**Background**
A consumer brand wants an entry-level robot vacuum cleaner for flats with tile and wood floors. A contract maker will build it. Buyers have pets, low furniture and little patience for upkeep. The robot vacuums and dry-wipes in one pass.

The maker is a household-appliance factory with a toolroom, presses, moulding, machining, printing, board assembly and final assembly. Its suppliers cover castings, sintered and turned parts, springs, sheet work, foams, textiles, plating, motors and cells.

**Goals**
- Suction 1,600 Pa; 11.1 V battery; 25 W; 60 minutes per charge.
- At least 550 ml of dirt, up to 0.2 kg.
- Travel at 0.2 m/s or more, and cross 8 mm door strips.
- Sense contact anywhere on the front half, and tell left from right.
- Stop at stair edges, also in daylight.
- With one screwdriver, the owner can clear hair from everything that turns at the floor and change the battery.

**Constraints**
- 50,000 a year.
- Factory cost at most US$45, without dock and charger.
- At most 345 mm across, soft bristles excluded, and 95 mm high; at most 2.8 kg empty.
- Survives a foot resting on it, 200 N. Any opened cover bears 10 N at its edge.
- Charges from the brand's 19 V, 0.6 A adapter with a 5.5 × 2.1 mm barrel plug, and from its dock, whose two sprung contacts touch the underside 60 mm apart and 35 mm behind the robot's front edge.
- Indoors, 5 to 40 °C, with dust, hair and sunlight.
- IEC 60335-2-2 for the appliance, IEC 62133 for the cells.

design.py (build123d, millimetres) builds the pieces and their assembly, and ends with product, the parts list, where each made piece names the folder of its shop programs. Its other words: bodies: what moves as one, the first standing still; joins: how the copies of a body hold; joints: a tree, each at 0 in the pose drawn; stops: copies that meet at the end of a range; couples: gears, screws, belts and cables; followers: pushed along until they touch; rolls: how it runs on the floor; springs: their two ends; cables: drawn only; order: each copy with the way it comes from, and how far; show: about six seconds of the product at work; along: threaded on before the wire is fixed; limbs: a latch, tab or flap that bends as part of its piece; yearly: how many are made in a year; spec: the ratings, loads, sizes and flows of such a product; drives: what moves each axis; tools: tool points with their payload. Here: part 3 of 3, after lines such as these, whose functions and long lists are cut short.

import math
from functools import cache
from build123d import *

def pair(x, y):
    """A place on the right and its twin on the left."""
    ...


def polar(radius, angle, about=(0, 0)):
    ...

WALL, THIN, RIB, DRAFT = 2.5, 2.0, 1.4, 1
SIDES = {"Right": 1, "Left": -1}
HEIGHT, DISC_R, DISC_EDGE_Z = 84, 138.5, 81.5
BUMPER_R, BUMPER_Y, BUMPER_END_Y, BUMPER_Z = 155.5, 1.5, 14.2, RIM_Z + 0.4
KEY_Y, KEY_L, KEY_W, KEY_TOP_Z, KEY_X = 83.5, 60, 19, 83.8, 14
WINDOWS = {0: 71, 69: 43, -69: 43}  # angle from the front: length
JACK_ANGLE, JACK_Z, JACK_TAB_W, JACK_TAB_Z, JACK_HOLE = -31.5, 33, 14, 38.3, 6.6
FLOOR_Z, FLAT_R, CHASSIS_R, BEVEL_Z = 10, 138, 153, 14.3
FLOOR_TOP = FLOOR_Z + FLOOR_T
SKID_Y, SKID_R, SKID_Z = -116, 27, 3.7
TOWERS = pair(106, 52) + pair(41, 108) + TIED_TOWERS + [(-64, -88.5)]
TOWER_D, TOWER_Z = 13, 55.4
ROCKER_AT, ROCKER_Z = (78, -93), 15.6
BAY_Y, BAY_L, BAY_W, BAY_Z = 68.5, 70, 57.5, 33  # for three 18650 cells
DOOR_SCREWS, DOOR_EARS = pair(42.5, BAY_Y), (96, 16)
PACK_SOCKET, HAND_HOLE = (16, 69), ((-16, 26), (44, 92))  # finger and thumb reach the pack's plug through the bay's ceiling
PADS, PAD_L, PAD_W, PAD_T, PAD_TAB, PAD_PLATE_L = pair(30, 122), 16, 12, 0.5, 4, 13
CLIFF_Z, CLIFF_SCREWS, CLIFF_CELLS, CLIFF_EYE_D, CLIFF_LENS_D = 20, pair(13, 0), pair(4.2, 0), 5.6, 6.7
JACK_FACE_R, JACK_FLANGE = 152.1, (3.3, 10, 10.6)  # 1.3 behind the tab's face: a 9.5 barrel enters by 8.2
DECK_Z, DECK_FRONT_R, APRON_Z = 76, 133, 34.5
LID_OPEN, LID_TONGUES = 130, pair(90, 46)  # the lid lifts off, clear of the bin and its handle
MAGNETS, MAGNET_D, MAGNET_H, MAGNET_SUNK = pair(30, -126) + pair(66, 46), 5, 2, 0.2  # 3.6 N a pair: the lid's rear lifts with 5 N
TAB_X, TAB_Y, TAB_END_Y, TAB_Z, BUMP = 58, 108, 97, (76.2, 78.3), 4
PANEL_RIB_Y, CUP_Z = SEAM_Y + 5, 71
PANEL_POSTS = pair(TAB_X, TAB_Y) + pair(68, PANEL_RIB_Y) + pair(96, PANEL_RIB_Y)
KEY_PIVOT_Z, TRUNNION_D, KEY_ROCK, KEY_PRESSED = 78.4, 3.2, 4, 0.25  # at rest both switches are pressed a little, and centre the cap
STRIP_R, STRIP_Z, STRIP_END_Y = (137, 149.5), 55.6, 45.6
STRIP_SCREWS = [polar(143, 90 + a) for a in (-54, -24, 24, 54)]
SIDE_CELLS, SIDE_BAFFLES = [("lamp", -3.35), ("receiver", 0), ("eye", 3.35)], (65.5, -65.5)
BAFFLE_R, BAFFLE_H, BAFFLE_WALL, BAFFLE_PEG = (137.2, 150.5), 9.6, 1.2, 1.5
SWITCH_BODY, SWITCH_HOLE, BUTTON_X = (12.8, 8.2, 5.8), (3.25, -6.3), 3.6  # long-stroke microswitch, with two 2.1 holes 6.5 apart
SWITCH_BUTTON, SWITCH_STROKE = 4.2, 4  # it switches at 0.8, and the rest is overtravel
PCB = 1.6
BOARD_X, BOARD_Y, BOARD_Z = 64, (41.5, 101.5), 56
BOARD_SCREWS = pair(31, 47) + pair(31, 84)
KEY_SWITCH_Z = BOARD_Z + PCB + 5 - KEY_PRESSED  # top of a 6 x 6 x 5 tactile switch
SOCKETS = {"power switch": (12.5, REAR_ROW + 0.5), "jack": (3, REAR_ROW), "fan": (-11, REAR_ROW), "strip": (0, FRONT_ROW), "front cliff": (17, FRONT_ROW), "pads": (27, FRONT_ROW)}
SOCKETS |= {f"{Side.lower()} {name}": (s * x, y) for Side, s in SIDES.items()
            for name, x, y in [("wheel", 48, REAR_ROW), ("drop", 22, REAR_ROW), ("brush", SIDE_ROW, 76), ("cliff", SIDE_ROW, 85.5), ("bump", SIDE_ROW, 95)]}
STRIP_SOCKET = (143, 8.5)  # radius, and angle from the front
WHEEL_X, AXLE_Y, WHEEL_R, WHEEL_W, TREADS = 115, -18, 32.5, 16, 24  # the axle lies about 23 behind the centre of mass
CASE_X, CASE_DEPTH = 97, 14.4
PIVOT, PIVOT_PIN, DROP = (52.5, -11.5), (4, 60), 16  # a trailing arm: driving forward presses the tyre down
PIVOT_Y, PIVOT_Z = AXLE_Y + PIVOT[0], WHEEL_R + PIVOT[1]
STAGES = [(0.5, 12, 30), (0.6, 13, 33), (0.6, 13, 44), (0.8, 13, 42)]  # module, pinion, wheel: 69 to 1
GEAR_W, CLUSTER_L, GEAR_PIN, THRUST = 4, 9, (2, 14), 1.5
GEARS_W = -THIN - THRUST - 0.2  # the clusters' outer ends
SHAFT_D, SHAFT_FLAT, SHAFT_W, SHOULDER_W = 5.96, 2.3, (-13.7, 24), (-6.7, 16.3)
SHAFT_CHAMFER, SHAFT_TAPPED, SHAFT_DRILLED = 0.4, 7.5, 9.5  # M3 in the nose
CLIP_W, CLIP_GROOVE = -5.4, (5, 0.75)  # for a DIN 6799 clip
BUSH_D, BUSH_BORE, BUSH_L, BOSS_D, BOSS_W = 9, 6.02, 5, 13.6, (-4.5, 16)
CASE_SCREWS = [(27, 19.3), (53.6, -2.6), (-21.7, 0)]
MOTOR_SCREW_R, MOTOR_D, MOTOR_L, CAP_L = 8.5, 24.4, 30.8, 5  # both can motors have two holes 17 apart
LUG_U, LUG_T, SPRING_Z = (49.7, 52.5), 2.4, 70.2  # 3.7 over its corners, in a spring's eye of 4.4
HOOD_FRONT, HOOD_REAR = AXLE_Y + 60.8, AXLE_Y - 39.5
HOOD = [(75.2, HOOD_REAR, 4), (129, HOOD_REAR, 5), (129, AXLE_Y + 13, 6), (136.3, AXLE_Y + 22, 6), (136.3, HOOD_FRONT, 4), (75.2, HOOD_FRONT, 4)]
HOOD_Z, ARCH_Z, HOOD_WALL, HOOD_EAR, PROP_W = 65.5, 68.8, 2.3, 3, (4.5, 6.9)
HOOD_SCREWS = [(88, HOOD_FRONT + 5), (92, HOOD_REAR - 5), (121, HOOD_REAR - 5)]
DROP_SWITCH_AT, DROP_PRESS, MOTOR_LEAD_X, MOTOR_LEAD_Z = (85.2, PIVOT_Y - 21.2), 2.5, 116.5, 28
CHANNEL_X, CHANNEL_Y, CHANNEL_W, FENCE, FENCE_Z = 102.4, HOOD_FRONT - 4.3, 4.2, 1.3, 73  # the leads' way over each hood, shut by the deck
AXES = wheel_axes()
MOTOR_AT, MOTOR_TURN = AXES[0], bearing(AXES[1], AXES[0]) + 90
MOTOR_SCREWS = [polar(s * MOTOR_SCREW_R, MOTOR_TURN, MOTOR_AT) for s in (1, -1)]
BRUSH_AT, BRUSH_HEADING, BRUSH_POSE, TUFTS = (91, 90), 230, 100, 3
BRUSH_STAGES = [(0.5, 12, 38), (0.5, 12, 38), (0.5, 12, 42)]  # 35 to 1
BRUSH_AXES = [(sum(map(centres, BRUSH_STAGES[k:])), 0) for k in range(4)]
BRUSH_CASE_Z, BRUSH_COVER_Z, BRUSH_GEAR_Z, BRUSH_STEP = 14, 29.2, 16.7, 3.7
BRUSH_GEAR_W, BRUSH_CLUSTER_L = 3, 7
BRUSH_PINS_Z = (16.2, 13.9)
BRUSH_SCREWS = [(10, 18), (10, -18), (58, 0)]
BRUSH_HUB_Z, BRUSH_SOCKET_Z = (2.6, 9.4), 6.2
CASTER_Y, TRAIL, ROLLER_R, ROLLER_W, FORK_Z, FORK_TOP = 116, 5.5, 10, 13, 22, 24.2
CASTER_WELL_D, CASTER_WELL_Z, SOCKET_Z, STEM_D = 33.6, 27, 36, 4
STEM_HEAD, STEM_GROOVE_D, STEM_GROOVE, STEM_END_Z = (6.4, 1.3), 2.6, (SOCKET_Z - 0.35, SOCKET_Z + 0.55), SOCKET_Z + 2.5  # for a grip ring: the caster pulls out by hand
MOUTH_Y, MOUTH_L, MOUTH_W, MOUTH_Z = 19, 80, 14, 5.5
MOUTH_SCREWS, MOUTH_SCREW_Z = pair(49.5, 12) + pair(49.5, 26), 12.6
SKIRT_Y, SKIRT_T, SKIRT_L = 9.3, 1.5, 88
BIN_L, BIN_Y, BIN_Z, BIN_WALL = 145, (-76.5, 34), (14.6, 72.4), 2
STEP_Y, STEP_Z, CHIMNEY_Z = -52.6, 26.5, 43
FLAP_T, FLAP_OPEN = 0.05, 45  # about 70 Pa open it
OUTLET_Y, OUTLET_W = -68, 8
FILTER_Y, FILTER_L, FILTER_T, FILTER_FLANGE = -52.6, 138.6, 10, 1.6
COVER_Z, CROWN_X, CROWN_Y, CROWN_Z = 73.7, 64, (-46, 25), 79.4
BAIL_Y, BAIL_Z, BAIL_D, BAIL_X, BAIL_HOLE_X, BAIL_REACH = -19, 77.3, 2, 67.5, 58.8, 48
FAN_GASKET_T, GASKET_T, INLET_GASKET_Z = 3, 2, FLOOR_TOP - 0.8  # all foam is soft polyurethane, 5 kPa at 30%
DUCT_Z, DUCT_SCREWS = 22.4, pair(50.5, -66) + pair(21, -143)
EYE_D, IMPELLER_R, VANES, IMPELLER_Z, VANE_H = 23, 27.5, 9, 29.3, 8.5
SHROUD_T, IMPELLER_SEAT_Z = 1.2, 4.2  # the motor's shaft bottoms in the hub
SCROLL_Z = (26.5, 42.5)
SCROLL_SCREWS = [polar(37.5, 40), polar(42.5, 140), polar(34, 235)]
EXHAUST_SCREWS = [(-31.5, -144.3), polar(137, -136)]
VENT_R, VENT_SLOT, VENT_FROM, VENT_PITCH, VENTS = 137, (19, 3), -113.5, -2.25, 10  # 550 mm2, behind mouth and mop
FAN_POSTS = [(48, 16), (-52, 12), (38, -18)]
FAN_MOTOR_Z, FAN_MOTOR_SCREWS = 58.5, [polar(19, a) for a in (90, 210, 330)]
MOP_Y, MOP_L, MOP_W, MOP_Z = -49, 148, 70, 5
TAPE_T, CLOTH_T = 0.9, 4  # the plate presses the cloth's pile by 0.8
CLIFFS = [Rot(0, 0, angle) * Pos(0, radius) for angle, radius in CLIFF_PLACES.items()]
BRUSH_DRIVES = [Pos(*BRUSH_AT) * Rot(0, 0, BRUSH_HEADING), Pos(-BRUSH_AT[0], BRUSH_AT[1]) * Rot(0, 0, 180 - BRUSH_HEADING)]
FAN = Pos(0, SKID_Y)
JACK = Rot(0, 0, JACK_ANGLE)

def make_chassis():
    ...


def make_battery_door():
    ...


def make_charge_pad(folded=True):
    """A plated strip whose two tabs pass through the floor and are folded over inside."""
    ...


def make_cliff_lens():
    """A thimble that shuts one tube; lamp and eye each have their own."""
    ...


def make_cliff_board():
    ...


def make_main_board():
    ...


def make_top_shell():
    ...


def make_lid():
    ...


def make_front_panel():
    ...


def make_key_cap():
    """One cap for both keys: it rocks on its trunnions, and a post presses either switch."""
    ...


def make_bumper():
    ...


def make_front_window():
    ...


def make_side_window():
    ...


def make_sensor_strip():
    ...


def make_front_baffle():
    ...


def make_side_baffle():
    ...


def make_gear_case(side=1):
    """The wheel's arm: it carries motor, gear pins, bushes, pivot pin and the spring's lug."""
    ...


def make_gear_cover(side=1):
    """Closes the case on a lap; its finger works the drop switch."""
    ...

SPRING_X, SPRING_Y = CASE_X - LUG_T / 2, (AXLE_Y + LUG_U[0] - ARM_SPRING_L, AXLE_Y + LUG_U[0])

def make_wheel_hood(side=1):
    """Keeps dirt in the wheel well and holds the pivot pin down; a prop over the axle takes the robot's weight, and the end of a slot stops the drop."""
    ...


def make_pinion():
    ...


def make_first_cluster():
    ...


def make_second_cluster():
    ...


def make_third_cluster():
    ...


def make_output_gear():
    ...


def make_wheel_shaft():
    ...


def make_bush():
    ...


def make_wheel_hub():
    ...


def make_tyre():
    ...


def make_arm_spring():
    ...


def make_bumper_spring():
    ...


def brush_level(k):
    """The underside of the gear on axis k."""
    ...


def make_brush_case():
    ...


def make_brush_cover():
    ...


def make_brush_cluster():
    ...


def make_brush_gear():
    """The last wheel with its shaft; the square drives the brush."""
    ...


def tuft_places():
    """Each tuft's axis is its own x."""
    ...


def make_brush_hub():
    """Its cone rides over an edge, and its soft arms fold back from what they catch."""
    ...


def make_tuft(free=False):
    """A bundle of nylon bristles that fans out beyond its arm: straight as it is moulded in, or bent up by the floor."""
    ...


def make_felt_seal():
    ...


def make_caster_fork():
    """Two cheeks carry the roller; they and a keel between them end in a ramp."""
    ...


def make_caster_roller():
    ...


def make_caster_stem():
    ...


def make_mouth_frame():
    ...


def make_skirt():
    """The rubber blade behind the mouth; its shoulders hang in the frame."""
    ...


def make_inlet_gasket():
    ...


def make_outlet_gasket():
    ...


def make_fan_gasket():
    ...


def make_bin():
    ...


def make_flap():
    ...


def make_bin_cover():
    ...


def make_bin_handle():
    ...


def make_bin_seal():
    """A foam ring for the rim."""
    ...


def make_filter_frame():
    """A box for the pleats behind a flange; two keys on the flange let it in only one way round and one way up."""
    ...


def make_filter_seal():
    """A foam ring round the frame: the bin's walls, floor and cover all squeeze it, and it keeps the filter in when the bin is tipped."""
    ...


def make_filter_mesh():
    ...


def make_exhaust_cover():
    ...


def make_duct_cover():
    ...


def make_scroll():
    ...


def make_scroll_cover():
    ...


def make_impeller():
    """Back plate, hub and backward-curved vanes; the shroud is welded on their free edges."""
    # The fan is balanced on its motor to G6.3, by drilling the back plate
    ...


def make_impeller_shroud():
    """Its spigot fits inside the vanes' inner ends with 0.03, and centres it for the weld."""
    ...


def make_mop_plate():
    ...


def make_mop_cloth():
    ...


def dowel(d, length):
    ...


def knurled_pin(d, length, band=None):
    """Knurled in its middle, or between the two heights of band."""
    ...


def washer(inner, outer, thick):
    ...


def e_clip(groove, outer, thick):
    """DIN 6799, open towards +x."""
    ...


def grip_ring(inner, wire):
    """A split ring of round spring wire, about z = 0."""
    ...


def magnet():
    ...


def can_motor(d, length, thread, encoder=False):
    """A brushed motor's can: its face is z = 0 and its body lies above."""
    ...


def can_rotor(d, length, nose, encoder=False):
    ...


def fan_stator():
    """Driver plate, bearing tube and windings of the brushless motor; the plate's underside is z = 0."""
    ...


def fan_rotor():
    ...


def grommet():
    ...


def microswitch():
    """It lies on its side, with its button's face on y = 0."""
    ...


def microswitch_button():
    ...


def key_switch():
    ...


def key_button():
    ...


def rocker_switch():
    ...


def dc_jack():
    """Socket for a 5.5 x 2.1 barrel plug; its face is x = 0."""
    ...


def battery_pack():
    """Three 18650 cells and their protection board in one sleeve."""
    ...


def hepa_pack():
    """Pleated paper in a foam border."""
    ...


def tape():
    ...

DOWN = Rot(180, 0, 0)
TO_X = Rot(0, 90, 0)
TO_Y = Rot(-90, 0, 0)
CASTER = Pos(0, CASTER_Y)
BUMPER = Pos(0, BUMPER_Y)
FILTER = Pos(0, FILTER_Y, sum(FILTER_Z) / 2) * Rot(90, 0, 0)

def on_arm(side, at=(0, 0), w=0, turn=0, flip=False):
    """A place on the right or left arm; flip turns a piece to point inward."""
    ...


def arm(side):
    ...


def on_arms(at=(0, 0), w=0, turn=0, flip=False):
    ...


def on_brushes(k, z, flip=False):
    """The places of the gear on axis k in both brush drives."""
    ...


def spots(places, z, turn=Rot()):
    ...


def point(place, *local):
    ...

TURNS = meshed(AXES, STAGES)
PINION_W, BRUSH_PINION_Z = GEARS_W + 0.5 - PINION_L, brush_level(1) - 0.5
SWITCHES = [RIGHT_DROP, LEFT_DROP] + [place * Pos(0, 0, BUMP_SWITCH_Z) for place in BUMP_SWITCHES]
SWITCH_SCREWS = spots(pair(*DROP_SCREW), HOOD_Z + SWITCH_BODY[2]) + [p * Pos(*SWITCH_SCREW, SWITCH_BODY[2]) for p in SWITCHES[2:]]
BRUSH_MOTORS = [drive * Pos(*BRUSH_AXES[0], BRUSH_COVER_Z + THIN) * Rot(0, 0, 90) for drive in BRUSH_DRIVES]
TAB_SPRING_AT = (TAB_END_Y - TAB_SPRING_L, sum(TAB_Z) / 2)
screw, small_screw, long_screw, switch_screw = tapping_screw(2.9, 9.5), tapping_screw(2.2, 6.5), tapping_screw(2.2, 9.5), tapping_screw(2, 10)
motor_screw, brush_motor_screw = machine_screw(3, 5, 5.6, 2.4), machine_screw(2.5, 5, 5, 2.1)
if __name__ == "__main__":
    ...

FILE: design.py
    disc_magnet, side_window, tab_spring = magnet(), make_side_window(), make_bumper_spring()
    pad, lens, cliff_board, side_baffle = make_charge_pad(), make_cliff_lens(), make_cliff_board(), make_side_baffle()
    switch, button, key, key_top = microswitch(), microswitch_button(), key_switch(), key_button()
    wheel_motor, wheel_rotor = can_motor(MOTOR_D, MOTOR_L, 3, True), can_rotor(MOTOR_D, MOTOR_L, -PINION_W, True)
    pinion, first, second, third, output = make_pinion(), make_first_cluster(), make_second_cluster(), make_third_cluster(), make_output_gear()
    gear_pin, pivot_pin, bush, shaft, shaft_clip = dowel(*GEAR_PIN), knurled_pin(*PIVOT_PIN), make_bush(), make_wheel_shaft(), e_clip(5, 11, 0.7)
    hub, tyre, hub_washer, arm_spring = make_wheel_hub(), make_tyre(), washer(3.2, 9, 0.8), make_arm_spring()
    brush_case, brush_cover, brush_cluster, brush_gear = make_brush_case(), make_brush_cover(), make_brush_cluster(), make_brush_gear()
    brush_motor, brush_rotor = can_motor(32, 19.5, 2.5), can_rotor(32, 19.5, BRUSH_COVER_Z + THIN - BRUSH_PINION_Z)
    brush_hub, tuft, felt = make_brush_hub(), make_tuft(), make_felt_seal()
    mount, mount_washer, strip = grommet(), washer(2.7, 6, 0.5), tape()
    assembly = Compound(children=[
        Location() * make_chassis(),  # Chassis-1
        Location() * make_top_shell(),  # Top shell-1
        *[p * screw for p in spots(TOWERS, TOWER_Z - WALL, DOWN)],  # Shell screw
        Location() * make_front_panel(),  # Front panel-1
        *[p * screw for p in spots(PANEL_POSTS, CUP_Z - THIN, DOWN)],  # Panel screw
        Location((0, KEY_Y, KEY_PIVOT_Z)) * make_key_cap(),  # Key cap-1
        Location() * make_lid(),  # Lid-1
        *[p * disc_magnet for p in spots(MAGNETS, DECK_Z + MAGNET_SUNK) + spots(MAGNETS, DECK_Z - MAGNET_H - MAGNET_SUNK)],  # Magnet
        BUMPER * make_bumper(),  # Bumper-1
        BUMPER * make_front_window(),  # Front window-1
        *[BUMPER * Rot(0, 0, angle) * side_window for angle in WINDOWS if angle],  # Side window
        BUMPER * Pos(0, 0, STRIP_Z) * Rot(0, 180, 0) * make_sensor_strip(),  # Sensor strip-1
        BUMPER * Pos(0, 0, STRIP_Z - PCB - BAFFLE_H) * make_front_baffle(),  # Front baffle-1

        *[BUMPER * Pos(0, 0, STRIP_Z - PCB - BAFFLE_H) * Rot(0, 0, angle) * side_baffle for angle in SIDE_BAFFLES],  # Side baffle
        *[BUMPER * p * small_screw for p in spots(STRIP_SCREWS, STRIP_Z - PCB, DOWN)],  # Strip screw
        *[p * tab_spring for p in spots(pair(TAB_X, TAB_SPRING_AT[0]), TAB_SPRING_AT[1], TO_Y)],  # Bumper spring
        *[p * switch for p in SWITCHES],  # Microswitch
        *[p * button for p in SWITCHES],  # Microswitch button
        *[p * switch_screw for p in SWITCH_SCREWS],  # Switch screw
        Location((0, 0, BOARD_Z)) * make_main_board(),  # Main board-1
        *[p * screw for p in spots(BOARD_SCREWS, BOARD_Z + PCB)],  # Board screw
        *[p * key for p in spots(pair(KEY_X, KEY_Y), BOARD_Z + PCB)],  # Key switch
        *[p * key_top for p in spots(pair(KEY_X, KEY_Y), BOARD_Z + PCB)],  # Key button
        Location((0, BAY_Y, FLOOR_Z + THIN + 0.8)) * battery_pack(),  # Battery-1
        Location((0, BAY_Y, FLOOR_Z)) * make_battery_door(),  # Battery door-1
        *[p * screw for p in spots(DOOR_SCREWS, FLOOR_Z, DOWN)],  # Door screw
        Location((*ROCKER_AT, ROCKER_Z)) * DOWN * rocker_switch(),  # Power switch-1
        JACK * Pos(JACK_FACE_R - 0.05, 0, JACK_Z) * dc_jack(),  # Jack-1
        *[p * pad for p in spots(PADS, FLOOR_Z - PAD_T)],  # Charge pad
        *[p * q * lens for p in CLIFFS for q in spots(CLIFF_CELLS, 0)],  # Cliff lens
        *[p * Pos(0, 0, CLIFF_Z) * cliff_board for p in CLIFFS],  # Cliff board
        *[p * q * small_screw for p in CLIFFS for q in spots(CLIFF_SCREWS, CLIFF_Z + PCB)],  # Cliff screw
        arm(1) * make_gear_case(1),  # Right gear case-1
        arm(-1) * make_gear_case(-1),  # Left gear case-1
        arm(1) * make_gear_cover(1),  # Right gear cover-1
        arm(-1) * make_gear_cover(-1),  # Left gear cover-1
        *[on_arm(s, at, -CASE_DEPTH - THIN, flip=True) * small_screw for s in (1, -1) for at in CASE_SCREWS],  # Case screw
        *[on_arm(s, MOTOR_AT, 0, MOTOR_TURN + 180 * (s < 0)) * wheel_motor for s in (1, -1)],  # Wheel motor
        *[p * wheel_rotor for p in on_arms(MOTOR_AT)],  # Wheel rotor
        *[on_arm(s, at, -THIN, flip=True) * motor_screw for s in (1, -1) for at in MOTOR_SCREWS],  # Wheel motor screw
        *[p * pinion for p in on_arms(MOTOR_AT, PINION_W, TURNS[0]) + on_brushes(0, BRUSH_PINION_Z)],  # Pinion
        *[p * first for p in on_arms(AXES[1], GEARS_W, TURNS[1], True)],  # First cluster
        *[p * second for p in on_arms(AXES[2], GEARS_W - CLUSTER_L, TURNS[2])],  # Second cluster
        *[p * third for p in on_arms(AXES[3], GEARS_W, TURNS[3], True)],  # Third cluster
        *[p * output for p in on_arms(w=GEARS_W - CLUSTER_L)],  # Output gear
        *[on_arm(s, at, -1.2, flip=True) * gear_pin for s in (1, -1) for at in AXES[1:4]],  # Gear pin
        *[on_arm(s, w=w) * bush for s in (1, -1) for w in (BOSS_W[0], BOSS_W[1] - BUSH_L)],  # Bush
        *[p * shaft for p in on_arms()],  # Wheel shaft
        *[p * shaft_clip for p in on_arms(w=CLIP_W + 0.025)],  # Shaft clip
        *[p * hub for p in on_arms(w=WHEEL_X - CASE_X)],  # Wheel hub
        *[p * tyre for p in on_arms(w=WHEEL_X - CASE_X)],  # Tyre
        *[p * hub_washer for p in on_arms(w=SHAFT_W[1])],  # Hub washer
        *[p * motor_screw for p in on_arms(w=SHAFT_W[1] + 0.8)],  # Hub screw
        *[p * pivot_pin for p in on_arms(PIVOT, HOOD[0][0] + 0.5 - CASE_X)],  # Pivot pin
        Location() * make_wheel_hood(1),  # Right wheel hood-1
        Location() * make_wheel_hood(-1),  # Left wheel hood-1
        *[p * screw for s in (1, -1) for p in spots([(s * x, y) for x, y in HOOD_SCREWS], PIVOT_Z + HOOD_EAR)],  # Hood screw
        *[p * arm_spring for p in spots(pair(SPRING_X, SPRING_Y[0]), SPRING_Z, TO_Y)],  # Arm spring
        *[p * brush_case for p in BRUSH_DRIVES],  # Brush case
        *[p * Pos(0, 0, BRUSH_COVER_Z) * brush_cover for p in BRUSH_DRIVES],  # Brush cover
        *[p * q * long_screw for p in BRUSH_DRIVES for q in spots(BRUSH_SCREWS, BRUSH_COVER_Z + THIN)],  # Brush cover screw
        *[p * brush_motor for p in BRUSH_MOTORS],  # Brush motor
        *[p * brush_rotor for p in BRUSH_MOTORS],  # Brush rotor
        *[p * q * brush_motor_screw for p in BRUSH_MOTORS for q in spots(pair(MOTOR_SCREW_R, 0), -THIN, DOWN)],  # Brush motor screw
        *[p * Pos(*at, z) * gear_pin for p in BRUSH_DRIVES for at, z in zip(BRUSH_AXES[1:3], BRUSH_PINS_Z)],  # Brush pin
        *[p * brush_cluster for k in (1, 2) for p in on_brushes(k, brush_level(k) + BRUSH_GEAR_W, True)],  # Brush cluster
        *[p * brush_gear for p in on_brushes(3, 0)],  # Brush gear
        *[p * Pos(0, 0, FLOOR_Z - 0.5) * felt for p in BRUSH_DRIVES],  # Felt seal
        *[p * brush_hub for p in on_brushes(3, 0)],  # Brush hub
        *[p * q * tuft for p in on_brushes(3, 0) for q in tuft_places()],  # Tuft
        *[p * DOWN * small_screw for p in on_brushes(3, BRUSH_SOCKET_Z - 1.2)],  # Brush screw
        CASTER * make_caster_fork(),  # Caster fork-1
        CASTER * make_caster_stem(),  # Caster stem-1
        CASTER * Pos(0, 0, sum(STEM_GROOVE) / 2) * Rot(0, 0, -55) * grip_ring(3.2, 0.8),  # Stem clip-1
        CASTER * Pos(0, -TRAIL, ROLLER_R) * TO_X * make_caster_roller(),  # Caster roller-1
        CASTER * Pos(-10, -TRAIL, ROLLER_R) * TO_X * knurled_pin(GEAR_PIN[0], 20, (17, 19.7)),  # Caster axle-1
        Location() * make_mouth_frame(),  # Mouth frame-1
        Location((0, SKIRT_Y + SKIRT_T / 2, 0), (90, 0, 0)) * make_skirt(),  # Skirt-1
        *[p * small_screw for p in spots(MOUTH_SCREWS, MOUTH_SCREW_Z)],  # Mouth screw
        Location((0, 0, INLET_GASKET_Z)) * make_inlet_gasket(),  # Inlet gasket-1
        Location() * make_bin(),  # Bin-1
        Location((0, MOUTH_Y, CHIMNEY_Z)) * make_flap(),  # Flap-1
        FILTER * make_filter_frame(),  # Filter frame-1
        FILTER * Pos(0, 0, FILTER_FLANGE) * make_filter_seal(),  # Filter seal-1
        FILTER * Pos(0, 0, FILTER_FLANGE) * make_filter_mesh(),  # Filter mesh-1
        FILTER * Pos(0, 0, FILTER_FLANGE + 0.5) * hepa_pack(),  # HEPA filter-1
        Location() * make_bin_cover(),  # Bin cover-1
        Location((0, 0, COVER_Z - 2)) * make_bin_seal(),  # Bin seal-1
        Location((0, BAIL_Y, BAIL_Z)) * make_bin_handle(),  # Bin handle-1
        Location((0, 0, DUCT_Z)) * make_duct_cover(),  # Duct cover-1
        *[p * small_screw for p in spots(DUCT_SCREWS, DUCT_Z + THIN)],  # Duct screw
        Location((0, 0, DUCT_Z + THIN)) * make_outlet_gasket(),  # Outlet gasket-1
        FAN * Pos(0, 0, DUCT_Z + THIN) * make_fan_gasket(),  # Fan gasket-1
        FAN * make_scroll(),  # Scroll-1
        FAN * Pos(0, 0, SCROLL_Z[1]) * make_scroll_cover(),  # Scroll cover-1
        *[FAN * p * small_screw for p in spots(SCROLL_SCREWS, SCROLL_Z[1] + THIN)],  # Scroll screw
        FAN * Pos(0, 0, FAN_MOTOR_Z) * fan_stator(),  # Fan motor-1
        FAN * Pos(0, 0, FAN_MOTOR_Z) * fan_rotor(),  # Fan rotor-1
        *[FAN * p * small_screw for p in spots(FAN_MOTOR_SCREWS, FAN_MOTOR_Z + 1.6)],  # Fan motor screw
        FAN * Pos(0, 0, IMPELLER_Z + SHROUD_T) * make_impeller(),  # Impeller-1
        FAN * Pos(0, 0, IMPELLER_Z) * make_impeller_shroud(),  # Impeller shroud-1
        *[FAN * p * mount for p in spots(FAN_POSTS, SCROLL_Z[0] - 2)],  # Grommet
        *[FAN * p * mount_washer for p in spots(FAN_POSTS, SCROLL_Z[0] + 3.8)],  # Mount washer
        *[FAN * p * small_screw for p in spots(FAN_POSTS, SCROLL_Z[0] + 4.3)],  # Mount screw
        Location((0, 0, SCROLL_Z[1])) * make_exhaust_cover(),  # Exhaust cover-1
        *[p * small_screw for p in spots(EXHAUST_SCREWS, SCROLL_Z[1] + THIN)],  # Exhaust screw
        Location() * make_mop_plate(),  # Mop plate-1
        Location((0, MOP_Y, MOP_Z - TAPE_T)) * strip,  # Hook tape-1
        Location((0, MOP_Y, MOP_Z - 2 * TAPE_T)) * strip,  # Loop tape-1
        Location((0, MOP_Y, 0)) * make_mop_cloth(),  # Mop cloth-1
    ])


# The product

LILAC, DARK, WHITE, BLUE = "#7b8dd3 plastic", "#24282c plastic", "white plastic", "#0a86c4 plastic"
MADE = {
    ("ABS", LILAC): ["Top shell", "Front panel", "Lid", "Bumper"],
    ("ABS", "#7090d2 plastic"): ["Key cap"],
    ("ABS", DARK): ["Chassis", "Battery door", "Mouth frame", "Mop plate", "Duct cover", "Exhaust cover", "Front baffle", "Side baffle"],
    ("PA6-GF30", DARK): ["Right gear case", "Left gear case", "Right gear cover", "Left gear cover", "Right wheel hood", "Left wheel hood", "Wheel hub",
                         "Brush case", "Brush cover", "Scroll", "Scroll cover"],
    ("ABS", "clear"): ["Bin", "Bin cover"],
    ("PC", BLUE): ["Front window", "Side window"],
    ("PC", "dark red plastic"): ["Cliff lens"],
    ("PA6-GF30", "grey plastic"): ["Impeller", "Impeller shroud"],
    ("TPU", DARK): ["Brush hub"],
    ("ABS", "light blue plastic"): ["Filter frame"],
    ("PA6", "beige plastic"): ["First cluster", "Output gear", "Brush gear"],
    ("acetal (POM)", WHITE): ["Second cluster", "Third cluster", "Brush cluster", "Caster roller"],
    ("acetal (POM)", DARK): ["Caster fork"],
    ("TPE", "dark grey rubber"): ["Tyre"],
    ("rubber EPDM", "orange rubber"): ["Skirt"],
    ("foam", "dark grey foam"): ["Inlet gasket", "Outlet gasket", "Fan gasket", "Bin seal", "Filter seal"],
    ("felt", "grey felt"): ["Felt seal"],
    ("fabric", "light grey fabric"): ["Mop cloth", "Filter mesh"],
    ("PET", "clear"): ["Flap"],
    ("brass C360", "brass"): ["Pinion"],
    ("brass C260", "nickel"): ["Charge pad"],
    ("sintered bronze", "bronze"): ["Bush"],
    ("stainless steel 303", "stainless steel"): ["Wheel shaft"],
    ("stainless steel 304", "stainless steel"): ["Caster stem", "Bin handle", "Arm spring", "Bumper spring"],
    ("FR4", "green plastic"): ["Main board", "Sensor strip", "Cliff board"],
}
STANDARD = {
    "TAPPING 2.9x9.5": ["Shell screw", "Panel screw", "Board screw", "Door screw", "Hood screw"],
    "TAPPING 2.2x6.5": ["Strip screw", "Cliff screw", "Case screw", "Brush screw", "Mouth screw", "Duct screw", "Scroll screw", "Fan motor screw", "Mount screw", "Exhaust screw"],
    "TAPPING 2.2x9.5": ["Brush cover screw"],
    "TAPPING 2x10": ["Switch screw"],
    "ISO7045 M3x5": ["Wheel motor screw", "Hub screw"],  # bought with a locking patch on the thread
    "ISO7045 M2.5x5": ["Brush motor screw"],  # bought with a locking patch on the thread
    "ISO2338 2x14": ["Gear pin", "Brush pin"],
    "ISO7089 M2.5": ["Mount washer"],
    "DIN6799 5": ["Shaft clip"],
    "MAGNET 5x2": ["Magnet"],
}


def unit(name, material, finish, grams, **more):
    return {"bought": name, "material": material, "finish": finish, "grams": grams, **more}


def tapped(d, pitch):
    return [{"male": False, "d": d, "pitch": pitch, "from": [x, 0, 0], "to": [x, 0, 4]} for x, _ in pair(MOTOR_SCREW_R, 0)]


def copies(name, *numbers):
    return [f"{name}-{n}" for n in numbers]


def every(name, count, of=None):
    """All copies of a piece, or those of the right (0) or left (1) side."""
    return copies(name, *(range(1, count + 1) if of is None else range(of * count + 1, (of + 1) * count + 1)))


def put(names, way=None, travel=None, **more):
    return {"put": [names] if isinstance(names, str) else names, **({"from": way, "travel": travel} if way else {}), **more}


def hinge_joint(name, on, at, axis, **more):
    return {"name": name, "type": "hinge", "on": on, "moves": name, "at": list(at), "axis": axis, **more}


WHEEL_MOTOR = "DC motor RK-370 12 V 3 W 6000 rpm with Hall encoder under a dust cap, and knurled shaft"
BRUSH_MOTOR = "DC motor RF-500 12 V 1.5 W 5600 rpm with knurled shaft"
FAN_MOTOR = "brushless motor 12 V 16 W 17000 rpm with driver, ball bearings and knurled shaft"
MICROSWITCH, TACTILE, FASTENER = "long-stroke subminiature microswitch with sliding contact, switching at 0.8 of 4 mm, 30 V 0.1 A", "long-travel tactile switch 6 x 6 x 5, closing at 0.8 of 1.4 mm, 12 V 50 mA", "hook-and-loop tape 50 mm"
pieces = {name: {"folder": name.lower().replace(" ", "_"), "material": material, "finish": finish} for (material, finish), names in MADE.items() for name in names}
pieces |= {name: {"bought": size} for size, names in STANDARD.items() for name in names}
pieces |= {
    "Wheel motor": unit(WHEEL_MOTOR, "steel", "zinc steel", 40, threads=tapped(3, 0.5)),
    "Wheel rotor": unit(WHEEL_MOTOR, "steel", "copper", 20),
    "Brush motor": unit(BRUSH_MOTOR, "steel", "zinc steel", 31, threads=tapped(2.5, 0.45)),
    "Brush rotor": unit(BRUSH_MOTOR, "steel", "copper", 14),
    "Fan motor": unit(FAN_MOTOR, "steel", "green plastic", 38),
    "Fan rotor": unit(FAN_MOTOR, "steel", "zinc steel", 24),
    "Microswitch": unit(MICROSWITCH, "PBT", "black plastic", 0.5),
    "Microswitch button": unit(MICROSWITCH, "PBT", "red plastic", 0.05),
    "Key switch": unit(TACTILE, "PBT", "black plastic", 0.25),
    "Key button": unit(TACTILE, "PBT", "grey plastic", 0.05),
    "Power switch": unit("rocker switch KCD1 snap-in, 6 A", "PA6", "black plastic", 4),
    "Jack": unit("DC socket 5.5 x 2.1, 30 V 2 A", "PBT", "black plastic", 1.5),
    "Battery": unit("lithium-ion battery pack 3S 18650, 11.1 V 2600 mAh, with protection board and thermistor", "steel", "blue plastic", 170),
    "HEPA filter": unit("pleated HEPA filter with foam border", "paper", WHITE, 12),
    "Tuft": unit("tuft of nylon bristles", "PA6", "#4a4a4c plastic", 0.4, flexible=True),
    "Grommet": unit("rubber grommet 4.6 x 6.4 x 2", "rubber", "black rubber", 0.25),
    "Hub washer": unit("wide washer ISO 7093 for M3", "steel", "zinc steel", 0.35),
    "Stem clip": unit("round-wire snap ring 3.2 x 0.8, the grip ring of a caster stem", "spring steel", "blackened steel", 0.04, flexible=True),
    "Pivot pin": unit("knurled pin 4 x 60", "steel", "zinc steel", 5.9),
    "Caster axle": unit("knurled pin 2 x 20", "steel", "zinc steel", 0.5),
    "Hook tape": unit(FASTENER, "fabric", "black fabric", 2),
    "Loop tape": unit(FASTENER, "fabric", "white fabric", 2),
}
pieces["Charge pad"]["set"] = True
pieces["Flap"]["flexible"] = pieces["Bin handle"]["flexible"] = True
pieces["Wheel shaft"]["threads"] = [{"male": False, "d": 3, "pitch": 0.5, "from": [0, 0, SHAFT_W[1]], "to": [0, 0, SHAFT_W[1] - SHAFT_TAPPED]}]

X, Y, Z, BELOW = [1, 0, 0], [0, 1, 0], [0, 0, 1], [0, 0, -1]
bodies = {
    "frame": ["Chassis-1"],
    "lid": ["Lid-1", *every("Magnet", 4)],
    "bumper": ["Bumper-1", "Front window-1", *every("Side window", 2), "Sensor strip-1", "Front baffle-1", *every("Side baffle", 2), *every("Strip screw", 4)],
    "keys": ["Key cap-1"],
    "bin": ["Bin-1", "Flap-1", "Filter frame-1", "Filter seal-1", "Filter mesh-1", "HEPA filter-1", "Bin cover-1", "Bin seal-1"],
    "handle": ["Bin handle-1"],
    "fan": ["Fan rotor-1", "Impeller-1", "Impeller shroud-1"],
    "caster": ["Caster fork-1", "Caster stem-1", "Stem clip-1", "Caster axle-1"],
    "roller": ["Caster roller-1"],
}
joints = [
    {"name": "lid", "type": "slide", "on": "frame", "moves": "lid", "at": [0, 0, DECK_Z], "axis": Z, "range": [0, LID_OPEN], "comes_out": True, "holds_by": "hand"},  # magnets hold it down
    {"name": "bumper", "type": "slide", "on": "frame", "moves": "bumper", "at": [0, TAB_Y, sum(TAB_Z) / 2], "axis": [0, -1, 0], "range": [0, BUMP]},  # a hit on a flank yaws it by up to 1.1 degrees about the far collar, which presses the near switch by 1.8
    hinge_joint("keys", "frame", (0, KEY_Y, KEY_PIVOT_Z), Y, range=[-KEY_ROCK, KEY_ROCK], holds_by="hand"),  # the two switches spring it back to the middle
    {"name": "bin", "type": "slide", "on": "frame", "moves": "bin", "at": [0, sum(BIN_Y) / 2, BIN_Z[0]], "axis": Z, "range": [0, 70], "comes_out": True, "after": {"lid": LID_OPEN}, "holds_by": "hand"},  # its weight and the suction hold it on its gaskets, and the lid keeps it in
    hinge_joint("handle", "bin", (0, BAIL_Y, BAIL_Z), X, range=[0, 180], after={"lid": LID_OPEN}),
    hinge_joint("fan", "frame", (0, SKID_Y, FAN_MOTOR_Z), Z),
    hinge_joint("caster", "frame", (0, CASTER_Y, CASTER_WELL_Z), Z),
    hinge_joint("roller", "caster", (0, CASTER_Y - TRAIL, ROLLER_R), [-1, 0, 0]),
]
stops = [
    {"joint": "lid", "at": 0, "between": ["Lid-1", "Top shell-1"]},
    *[{"joint": "keys", "at": at, "between": ["Key cap-1", "Top shell-1"]} for at in (-KEY_ROCK, KEY_ROCK)],
    {"joint": "bumper", "at": 0, "between": ["Bumper-1", "Top shell-1"]},
    {"joint": "bumper", "at": BUMP, "between": ["Bumper-1", "Chassis-1"]},
    {"joint": "bin", "at": 0, "between": ["Bin-1", "Chassis-1"]},
    *[{"joint": "handle", "at": at, "between": ["Bin handle-1", "Bin cover-1"]} for at in (0, 180)],
]
joins = [  # every weld is ultrasonic; the ridges that melt into it are left off
    ["Front window-1", "Bumper-1", "weld"], ["Impeller shroud-1", "Impeller-1", "weld"], ["Impeller-1", "Fan rotor-1", "press"],
    ["Power switch-1", "Chassis-1", "snap"], ["Mop plate-1", "Chassis-1", "snap"], ["Bin cover-1", "Bin-1", "snap"],  # the mop plate pulls off; the latches of the cover are lifted
    ["Caster stem-1", "Caster fork-1", "press"], ["Caster axle-1", "Caster fork-1", "press"],
    ["Inlet gasket-1", "Chassis-1", "glue"], ["Outlet gasket-1", "Duct cover-1", "glue"], ["Fan gasket-1", "Duct cover-1", "glue"],
    *[[baffle, "Sensor strip-1", "glue"] for baffle in ("Front baffle-1", *every("Side baffle", 2))],
    ["Bin seal-1", "Bin cover-1", "glue"], ["Filter seal-1", "Filter frame-1", "glue"], ["Flap-1", "Bin-1", "glue"], ["Hook tape-1", "Mop plate-1", "glue"], ["Loop tape-1", "Mop cloth-1", "sew"],
]
couples, followers, springs, order = [], [], [], []
drives = [{"joint": "fan", "by": ["Fan motor-1", "Fan rotor-1"], "rated": 0.007, "peak": 0.02, "speed": 98400}]  # its driver holds 16,400 rpm

for k, (Side, s) in enumerate(SIDES.items()):
    side, n, out, inward = Side.lower(), k + 1, [s, 0, 0], [-s, 0, 0]
    one = lambda name: f"{name}-{n}"
    case, cover, hood = (f"{Side} {name}-1" for name in ("gear case", "gear cover", "wheel hood"))

    # The sprung arm and its train, from the motor to the wheel
    train = [f"{side} {name}" for name in ("wheel rotor", "first cluster", "second cluster", "third cluster", "wheel")]
    gears = [one(name) for name in ("Pinion", "First cluster", "Second cluster", "Third cluster", "Output gear")]
    bodies[f"{side} arm"] = [case, cover, one("Wheel motor"), one("Pivot pin"), *every("Case screw", 3, k), *every("Wheel motor screw", 2, k), *every("Gear pin", 3, k), *every("Bush", 2, k)]
    bodies |= {name: [gear] for name, gear in zip(train, gears)}
    bodies[train[0]] += [one("Wheel rotor")]
    bodies[train[4]] += [one(name) for name in ("Wheel shaft", "Shaft clip", "Wheel hub", "Tyre", "Hub washer", "Hub screw")]
    joints += [hinge_joint(f"{side} arm", "frame", (s * CASE_X, PIVOT_Y, PIVOT_Z), X, range=[0, DROP], lifted=True)]
    joints += [hinge_joint(name, f"{side} arm", point(arm(s), *at, s * GEARS_W), [-1, 0, 0]) for name, at in zip(train, AXES)]
    couples += [{"follows": train[i], "drive": train[i + 1], "ratio": -wheel / pinion, "between": gears[i:i + 2]} for i, (_, pinion, wheel) in reversed(list(enumerate(STAGES)))]
    stops += [{"joint": f"{side} arm", "at": at, "between": [case, hood]} for at in (0, DROP)]
    springs += [{"copy": one("Arm spring"), "from": [f"{side} arm", [s * SPRING_X, SPRING_Y[1], SPRING_Z]], "to": ["frame", [s * SPRING_X, SPRING_Y[0], SPRING_Z]]}]
    drives += [{"joint": train[4], "by": [one("Wheel motor"), one("Wheel rotor")], "rated": 0.18, "peak": 0.45, "speed": 480}]
    joins += [[one("Pinion"), one("Wheel rotor"), "press"], [one("Pivot pin"), case, "press"], [one("Tyre"), one("Wheel hub"), "overmould"]]
    joins += [[bush_copy, case, "press"] for bush_copy in every("Bush", 2, k)]
    order += [
        {"group": f"{side} wheel", "steps": [put(one("Wheel hub")), put(one("Tyre"), out, 20)]},
        {"group": f"{side} arm", "steps": [
            put(case), put(f"Bush-{2 * k + 1}", inward, 20), put(f"Bush-{2 * k + 2}", out, 10), put(one("Pivot pin"), out, 40),
            put([one("Wheel motor"), one("Wheel rotor")], out, 20), put(every("Wheel motor screw", 2, k), inward, 25), put(gears[0], inward, 20),
            put(one("Wheel shaft"), out, 40), put(one("Shaft clip"), path=[[0, -7, 0], [-20 * s, 0, 0]]), put(every("Gear pin", 3, k), inward, 20),
            *[put(gears[i], inward, 20) for i in (1, 3, 2, 4)], put(cover, inward, 15), put(every("Case screw", 3, k), inward, 15),
            put(f"@{side} wheel", out, 30), put(one("Hub washer"), out, 10), put(one("Hub screw"), out, 15)]},
    ]

    # The side brush and its train
    train = [f"{side} {name}" for name in ("brush rotor", "upper cluster", "lower cluster", "brush")]
    gears = [f"Pinion-{n + 2}", one("Brush cluster"), f"Brush cluster-{n + 2}", one("Brush gear")]
    bodies |= {name: [gear] for name, gear in zip(train, gears)}
    bodies[train[0]] += [one("Brush rotor")]
    bodies[train[3]] += [one("Brush hub"), one("Brush screw"), *every("Tuft", TUFTS, k)]
    joints += [hinge_joint(name, "frame", point(BRUSH_DRIVES[k], *at, brush_level(i)), [0, 0, s]) for i, (name, at) in enumerate(zip(train, BRUSH_AXES))]
    couples += [{"follows": train[i], "drive": train[i + 1], "ratio": -wheel / pinion, "between": gears[i:i + 2]} for i, (_, pinion, wheel) in reversed(list(enumerate(BRUSH_STAGES)))]
    drives += [{"joint": train[3], "by": [one("Brush motor"), one("Brush rotor")], "rated": 0.035, "peak": 0.14, "speed": 900}]
    joins += [[gears[0], one("Brush rotor"), "press"], [one("Felt seal"), "Chassis-1", "glue"]]
    joins += [[bristles, one("Brush hub"), "overmould"] for bristles in every("Tuft", TUFTS, k)]
    tuft_ways = [list((on_brushes(3, 0)[k] * place).x_axis.direction) for place in tuft_places()]
    order += [
        {"group": f"{side} brush motor", "steps": [
            put(one("Brush cover")), put([one("Brush motor"), one("Brush rotor")], Z, 15), put(every("Brush motor screw", 2, k), BELOW, 15), put(gears[0], BELOW, 15)]},
        {"group": f"{side} brush", "steps": [put(one("Brush hub")), *[put(bristles, way, 20) for bristles, way in zip(every("Tuft", TUFTS, k), tuft_ways)]]},
        {"group": f"{side} brush case", "steps": [put(one("Brush case")), put(every("Brush pin", 2, k), Z, 20), *[put(gears[i], Z, 30) for i in (3, 2, 1)]]},
    ]

    # Switches for a dropped wheel, a bump and a key
    buttons = [(f"{side} drop switch", one("Microswitch button"), cover, SWITCHES[k]), (f"{side} bump switch", f"Microswitch button-{n + 2}", "Bumper-1", SWITCHES[k + 2])]
    for name, copy, pusher, place in buttons:
        at, behind = (point(place, BUTTON_X, y, SWITCH_BODY[2] / 2) for y in (0, -1))
        bodies[name] = [copy]
        joints += [{"name": name, "type": "slide", "on": "frame", "moves": name, "at": at, "axis": [b - a for a, b in zip(at, behind)], "range": [0, SWITCH_STROKE]}]
        followers += [{"joint": name, "between": [copy, pusher], "toward": -1}]
    bodies[f"{side} key"] = [one("Key button")]
    joints += [{"name": f"{side} key", "type": "slide", "on": "frame", "moves": f"{side} key", "at": [s * KEY_X, KEY_Y, KEY_SWITCH_Z], "axis": BELOW, "range": [-KEY_PRESSED, 1.4 - KEY_PRESSED]}]
    followers += [{"joint": f"{side} key", "between": [one("Key button"), "Key cap-1"], "toward": -1}]
    springs += [{"copy": one("Bumper spring"), "from": ["frame", [s * TAB_X, *TAB_SPRING_AT]], "to": ["bumper", [s * TAB_X, TAB_END_Y, TAB_SPRING_AT[1]]]}]
    joins += [[one("Key switch"), "Main board-1", "solder"], [one("Side window"), "Bumper-1", "weld"],              *[[disc, "Lid-1", "glue"] for disc in every("Magnet", 2, k)], *[[disc, "Top shell-1", "glue"] for disc in every("Magnet", 2, k + 2)], [one("Charge pad"), "Chassis-1", "stake"]]  # the pad's two tabs are folded over

order += [
    {"group": "caster", "steps": [put("Caster fork-1"), put("Caster stem-1", BELOW, 35), put("Stem clip-1", Z, 6), put("Caster roller-1", BELOW, 20), put("Caster axle-1", X, 30)]},
    {"group": "mouth", "steps": [put("Mouth frame-1"), put("Skirt-1", Z, 15)]},
    {"group": "impeller", "steps": [put("Impeller-1"), put("Impeller shroud-1", BELOW, 10)]},
    {"group": "fan", "steps": [
        put("Scroll cover-1"), put(["Fan motor-1", "Fan rotor-1"], Z, 30), put(every("Fan motor screw", 3), Z, 15), put("@impeller", BELOW, 15), put("Scroll-1", BELOW, 25),
        put(every("Scroll screw", 3), Z, 30), *[put(f"Grommet-{i + 1}", [x, y, 0], 15) for i, (x, y) in enumerate(FAN_POSTS)]]},
    {"group": "board", "steps": [put("Main board-1"), *[put(copies("Key switch", n) + copies("Key button", n), Z, 10) for n in (1, 2)]]},
    {"group": "strip", "steps": [put("Sensor strip-1"), put(["Front baffle-1", *every("Side baffle", 2)], BELOW, 15)]},
    {"group": "bumper", "steps": [
        put("Bumper-1"), put("Front window-1", [0, -1, 0], 12), put("Side window-1", X, 12), put("Side window-2", [-1, 0, 0], 12),
        put("@strip", BELOW, 40), put(every("Strip screw", 4), BELOW, 40)]},
    {"group": "lid", "steps": [put("Lid-1"), put(every("Magnet", 4), BELOW, 10)]},
    {"group": "filter", "steps": [put("Filter frame-1"), put("Filter mesh-1", [0, -1, 0], 15), put("HEPA filter-1", [0, -1, 0], 15), put("Filter seal-1", [0, -1, 0], 15)]},
    {"group": "bin cover", "steps": [put("Bin cover-1"), put("Bin seal-1", BELOW, 15), put("Bin handle-1", Z, 10)]},
    {"group": "bin", "steps": [put("Bin-1"), put("Flap-1", Z, 35), put("@filter", Z, 50), put("@bin cover", Z, 22)]},
    {"group": "top", "steps": [
        put("Top shell-1"), put(every("Magnet", 4, 1), Z, 15), put("@bumper", Z, 65), put(every("Bumper spring", 2), Z, 10), put("@bin", Z, 70), put("@lid", Z, 30), put("Key cap-1", Z, 30),
        put("Front panel-1", Z, 20), put(every("Panel screw", len(PANEL_POSTS)), BELOW, 60)]},
    {"group": "mop", "steps": [put("Mop plate-1"), put(["Hook tape-1", "Loop tape-1"], BELOW, 10), put("Mop cloth-1", BELOW, 10)]},
    put("Chassis-1"), put(every("Charge pad", 2), BELOW, 15), put("Power switch-1", BELOW, 35), put("Jack-1", Z, 35),
    put(every("Cliff lens", 6), Z, 50), put(every("Cliff board", 3), Z, 40), put(every("Cliff screw", 6), Z, 45),
    put("@mouth", BELOW, 10), put(every("Mouth screw", 4), Z, 55), put("Inlet gasket-1", Z, 50),
    put("@right arm", Z, 65), put("@left arm", Z, 65), put(["Right wheel hood-1", "Left wheel hood-1"], Z, 60), put(every("Hood screw", 6), Z, 60), put(every("Arm spring", 2), Z, 15),
    *[put(copies("Microswitch", n) + copies("Microswitch button", n), Z, 55) for n in range(1, 5)], put(every("Switch screw", 4), Z, 60),
    *[put(f"@{side} brush {part}", Z, 65) for part in ("case", "motor") for side in ("right", "left")], put(every("Brush cover screw", 6), Z, 55),
    put("Duct cover-1", Z, 55), put(every("Duct screw", 4), Z, 60), put(["Outlet gasket-1", "Fan gasket-1"], Z, 50),
    put("@fan", Z, 50), put(every("Mount washer", 3), Z, 45), put(every("Mount screw", 3), Z, 50), put("Exhaust cover-1", Z, 30), put(every("Exhaust screw", 2), Z, 35),
    put("@board", Z, 20), put(every("Board screw", 4), Z, 30), put("@top", Z, 70), put(every("Shell screw", 8), BELOW, 65),
    put("Battery-1", BELOW, 35), put("Battery door-1", BELOW, 15), put(every("Door screw", 2), BELOW, 20), put(every("Felt seal", 2), BELOW, 12),
    put("@caster", BELOW, 40), put("@right brush", BELOW, 12), put("@left brush", BELOW, 12), put(every("Brush screw", 2), BELOW, 15), put("@mop", BELOW, 25),
]


def lead(d, colour, *corners, moving=None):
    """A cable through corners, each rounded; with moving = (body, n) its last n corners ride on that body."""
    radius, at = 3.15 * d, [Vector(c) for c in corners]
    ways = [(b - a).normalized() for a, b in zip(at, at[1:])]
    marks = [(0, at[0], ways[0])]
    for k, (before, after) in enumerate(zip(ways, ways[1:]), 1):
        reach = radius * math.tan(math.radians(before.get_angle(after) / 2))
        marks += [(k, at[k] - before * reach, before), (k, at[k] + after * reach, after)]
    marks += [(len(ways), at[-1], ways[-1])]
    body, count = moving or ("frame", 0)
    kept = [mark for mark, following in zip(marks, marks[1:]) if (following[1] - mark[1]).length > 1.5 or mark is marks[0]] + marks[-1:]
    tidy = lambda vector: [round(v, 3) for v in vector]
    return {"d": d, "finish": f"{colour} plastic", "through": [[body if k >= len(at) - count else "frame", tidy(p), tidy(way)] for k, p, way in kept]}


def loom(d, count, *corners, moving=None):
    """Wires that lie side by side round a line through corners; it starts upright."""
    at, wires = [Vector(c) for c in corners], []
    ways = [(b - a).normalized() for a, b in zip(at, at[1:])]
    for k, colour in enumerate(("red", "black", "yellow", "white", "blue", "green", "orange", "brown", "grey", "purple")[:count]):
        run = [at[0] + Vector(polar(d / 2 / math.sin(math.pi / count), 360 * k / count))]
        for corner, before, after in zip(at[1:], ways, ways[1:] + ways[-1:]):
            run += [run[-1] + before * ((corner - run[-1]).dot(before + after) / before.dot(before + after))]
        wires += [lead(d, colour, *run, moving=moving)]
    return wires

def from_socket(name, z, dx=0, dy=0, height=6):
    """A wire rises out of its plug on the main board."""
    x, y = SOCKETS[name]
    return (x + dx, y + dy, BOARD_Z + PCB + height), (x + dx, y + dy, z)


def rearward(name, z, lane, to_x, dx=0, height=6):
    """From the board's rear row, just ahead of the bin well, into the channel on a wheel hood."""
    foot, top = from_socket(name, z, dx, 0, height)
    return foot, top, (math.copysign(max(abs(top[0]) + 16, 40), to_x), CHANNEL_Y + lane, z), (to_x, CHANNEL_Y + lane, z)


# Rails
#   VBAT  11.1 V (9 to 12.6), 3 A fuse: the pack, by three 22 AWG leads (plus, thermistor, minus) to the socket under the board
#   VSW   11.1 V, 2.2 A running, 3 A peak: VBAT through the rocker switch (two 22 AWG leads), which cuts every drive
#   +3V3  3.3 V, 0.3 A: step-down converter, fed through a diode each by VSW and VCHG, for controller, gyro, encoders and infrared sensors
#   VCHG  19 V, 0.6 A: jack or dock pads (two 24 AWG leads each), through a diode each into the charger chip: 0.6 A, 12.6 V within 1%, stopped by the pack's thermistor
# Loads and inputs
#   Wheel motors, 0.3 A running, 0.64 A limit: a DRV8871 bridge each; their Hall encoders: timer inputs; a loom of five wires each
#   Brush motors, 0.15 A running, 0.28 A limit: a MOSFET, diode, shunt and limiting transistor each; two 26 AWG leads each
#   Fan, 1.25 A at 16,400 rpm: VSW to its own driver, with PWM in and speed out; a loom of four wires
#   Drop and bump switches: inputs with pull-ups; two 28 AWG leads each. The keys stand on the board
#   Cliff boards: steady 3.3 V for the eye, pulsed lamp supply, signal to the ADC, ground; a loom of four wires each
#   Sensor strip: three infrared pairs to the ADC, and four receivers for dock and remote; a loom of ten wires
# Plugs fit only sockets of their own kind: XH for pack and rocker, PH for charging (2), fan (4) and wheels (5), ZH for brushes, GH for switches (2), cliff boards (4) and strip (10)
# The leads of pack and strip are 100 longer, to be plugged before door and top go on; that slack and the plugs are left off
SIGNAL_LEAD, THIN_LEAD, POWER_LEAD, GH_H, ZH_H = 1, 1.2, 1.6, 4.2, 4.5
LOWEST, LOW, MIDDLE, HIGH = HOOD_Z + 1.9, HOOD_Z + SWITCH_BODY[2] / 2, 70, 71.7
PAIR, BEHIND_HOOD, RISER_Y, UNDER_APRON = (("black", -1), ("red", 1)), HOOD_REAR - 7, 111, APRON_Z - 2.2
cables = [lead(POWER_LEAD, colour, *[(PACK_SOCKET[0] + dx, PACK_SOCKET[1], z) for z in (BOARD_Z - 7, BAY_Z - 0.2)]) for colour, dx in (("black", -2.5), ("white", 0), ("red", 2.5))]
for k, (colour, way) in enumerate(PAIR):
    tab, lane_x = ROCKER_AT[0] + 3.5 * way, CHANNEL_X + 0.9 * way
    cables += [lead(POWER_LEAD, "red", *rearward("power switch", HIGH, 0.9 * way, lane_x, 1.25 * way, 7), (lane_x, BEHIND_HOOD - way, HIGH), (tab, ROCKER_AT[1], 58), (tab, ROCKER_AT[1], ROCKER_Z + 17.1))]
    x, y, z = point(JACK, JACK_FACE_R - 11.8, 2 * way, JACK_Z + 1.2)
    cables += [lead(THIN_LEAD, colour, *rearward("jack", MIDDLE, 0.9 * way, lane_x, way), (lane_x, BEHIND_HOOD + way, MIDDLE), (x, y, MIDDLE), (x, y, z))]
    (x, y), top = PADS[k], from_socket("pads", LOW, -way)
    tab_y, crossing = y - PAD_L / 2 + 2, [(top[0][0], y - PAD_L / 2 + 2, 46), (x, y - PAD_L / 2 + 2, 46)] if k else []
    cables += [lead(THIN_LEAD, ("red", "black")[k], *top, (top[0][0] if k else x, tab_y, LOW), *crossing, (x, tab_y, FLOOR_TOP + PAD_T))]
plug_y, plug_z = SKID_Y + 9, FAN_MOTOR_Z + 3.8
strip_x, strip_y = polar(STRIP_SOCKET[0], 90 + STRIP_SOCKET[1], (0, BUMPER_Y))
eyes = [point(place, 0, 0, CLIFF_Z + PCB + GH_H) for place in CLIFFS]
cables += [
    *loom(1, 4, *rearward("fan", MIDDLE + 0.8, 0, -CHANNEL_X), (-CHANNEL_X, BEHIND_HOOD - 8, MIDDLE + 0.8), (-56, plug_y, plug_z), (-17, plug_y, plug_z)),
    *loom(0.7, 10, *from_socket("strip", MIDDLE, height=GH_H), (strip_x, RISER_Y, MIDDLE), (strip_x, RISER_Y, 41.4),
          *[(strip_x, strip_y, z) for z in (41.4, STRIP_Z - PCB - GH_H)], moving=("bumper", 3)),
    *loom(0.8, 4, *from_socket("front cliff", MIDDLE, height=GH_H), *[(SOCKETS["front cliff"][0], RISER_Y, z) for z in (MIDDLE, UNDER_APRON)], (*eyes[0][:2], UNDER_APRON), eyes[0]),
]
for k, (Side, s) in enumerate(SIDES.items()):
    side, x, ahead = Side.lower(), s * MOTOR_LEAD_X, HOOD_FRONT + 4
    plug, below = (point(arm(s), *polar(r, MOTOR_TURN + 90, MOTOR_AT), s * (MOTOR_L + CAP_L / 2)) for r in (MOTOR_D / 2 + 1, 22.3))
    cables += loom(0.8, 5, *rearward(f"{side} wheel", LOWEST, 0.7, x), (x, ahead, LOWEST), (x, ahead, MOTOR_LEAD_Z), (x, below[1], MOTOR_LEAD_Z), below, plug, moving=(f"{side} arm", 1))
    eye, row = eyes[2 - k], SOCKETS[f"{side} cliff"][1]
    cables += loom(0.8, 4, *from_socket(f"{side} cliff", MIDDLE, height=GH_H), (s * 72.5, row, MIDDLE), (s * 72.5, row, 48), (s * 88, row - 4, 48), (s * 107, 70, UNDER_APRON), (*eye[:2], UNDER_APRON), eye)
    for i, (colour, way) in enumerate(PAIR):
        tab_y, beside = -SWITCH_BODY[1] - 2.8, s * (HOOD[0][0] + 2.2)
        tab, behind = (point(SWITCHES[k], -5.08 * i, y, SWITCH_BODY[2] / 2 + 0.55 * s * way) for y in (tab_y, tab_y - 7))
        cables += [lead(SIGNAL_LEAD, ("black", "yellow")[i], *rearward(f"{side} drop", tab[2], -1, beside, 0.6 * way, GH_H), (beside, *behind[1:]), behind, tab)]
        tab, behind = (point(SWITCHES[k + 2], 5.08 * s * i, y, SWITCH_BODY[2] / 2) for y in (tab_y, -24))
        cables += [lead(SIGNAL_LEAD, ("yellow", "black")[i != k], *from_socket(f"{side} bump", LOW, 0, -0.6 * way, GH_H), (*behind[:2], LOW), behind, tab)]
        tab, top = point(BRUSH_MOTORS[k], 12 * s * way, 0, 21.5), from_socket(f"{side} brush", LOW, 0, -0.75 * way, ZH_H)
        cables += [lead(THIN_LEAD, colour, *top, *[(s * 69.5, top[0][1], z) for z in (LOW, tab[2])], tab)]

BRUSHING = lambda turns: {"right brush": 360 * turns, "left brush": 360 * turns, "fan": 1800 * turns}
product = {
    "name": "Yelmo robot vacuum",
    "yearly": 50000,
    "pieces": pieces, "bodies": bodies, "joins": joins, "joints": joints, "stops": stops, "couples": couples, "followers": followers,
    "springs": springs, "drives": drives, "cables": cables, "order": order,
    "limbs": [{"name": "flap", "of": "Flap-1", "box": [[-45, -12, -1], [45, 4, 1]], "at": [0, MOUTH_Y + 4, CHIMNEY_Z + FLAP_T / 2], "axis": [-1, 0, 0], "range": [0, FLAP_OPEN]}],
    "rolls": {"along": Y, "wheels": [["right wheel", "Tyre-1"], ["left wheel", "Tyre-2"], ["roller", "Caster roller-1"]]},
    "tools": [{"on": "Bin-1", "at": [0, -10, 40], "payload_kg": 0.2}],
    "show": [
        {"move": {"keys": KEY_ROCK}, "seconds": 0.3},
        {"move": {"keys": 0, "flap": FLAP_OPEN, **BRUSHING(0.5)}, "seconds": 0.4},
        {"move": {"roll": 260, **BRUSHING(4.5)}, "seconds": 1.6, "steady": True},
        {"move": {"bumper": BUMP, "roll": 264, **BRUSHING(5)}, "seconds": 0.3},
        {"move": {"bumper": 0, "roll": 140, "caster": 180, "flap": 0, **BRUSHING(7)}, "seconds": 1},  # 124 back, only to show wheels and caster in reverse: after a touch the controller allows 20 at most
        {"move": {"lid": LID_OPEN}, "seconds": 1},
        {"move": {"handle": 90}, "seconds": 0.5},
        {"move": {"bin": 70}, "seconds": 1},
    ],
    "spec": {
        "size": [310, None, HEIGHT], "volts": 11.1, "watts": 25, "run_hours": 1,
        "grams": 2450,
        "loads": [],  # the lid comes off whole, so no open cover is left to lean on
        "flows": [  # from the mouth to the filter, and from behind the filter through the fan to the vents
            {"of": "air", "bar": 0.016, "in": [0, MOUTH_Y, FLOOR_Z - 2], "out": [0, FILTER_Y + 6, 50], "open": {"flap": FLAP_OPEN}, "bore": 6},
            {"of": "air", "bar": 0.016, "in": [0, OUTLET_Y, 50], "out": [*polar(VENT_R - 5, VENT_FROM + 4 * VENT_PITCH), FLOOR_TOP + 4], "bore": 6}],
    },
}
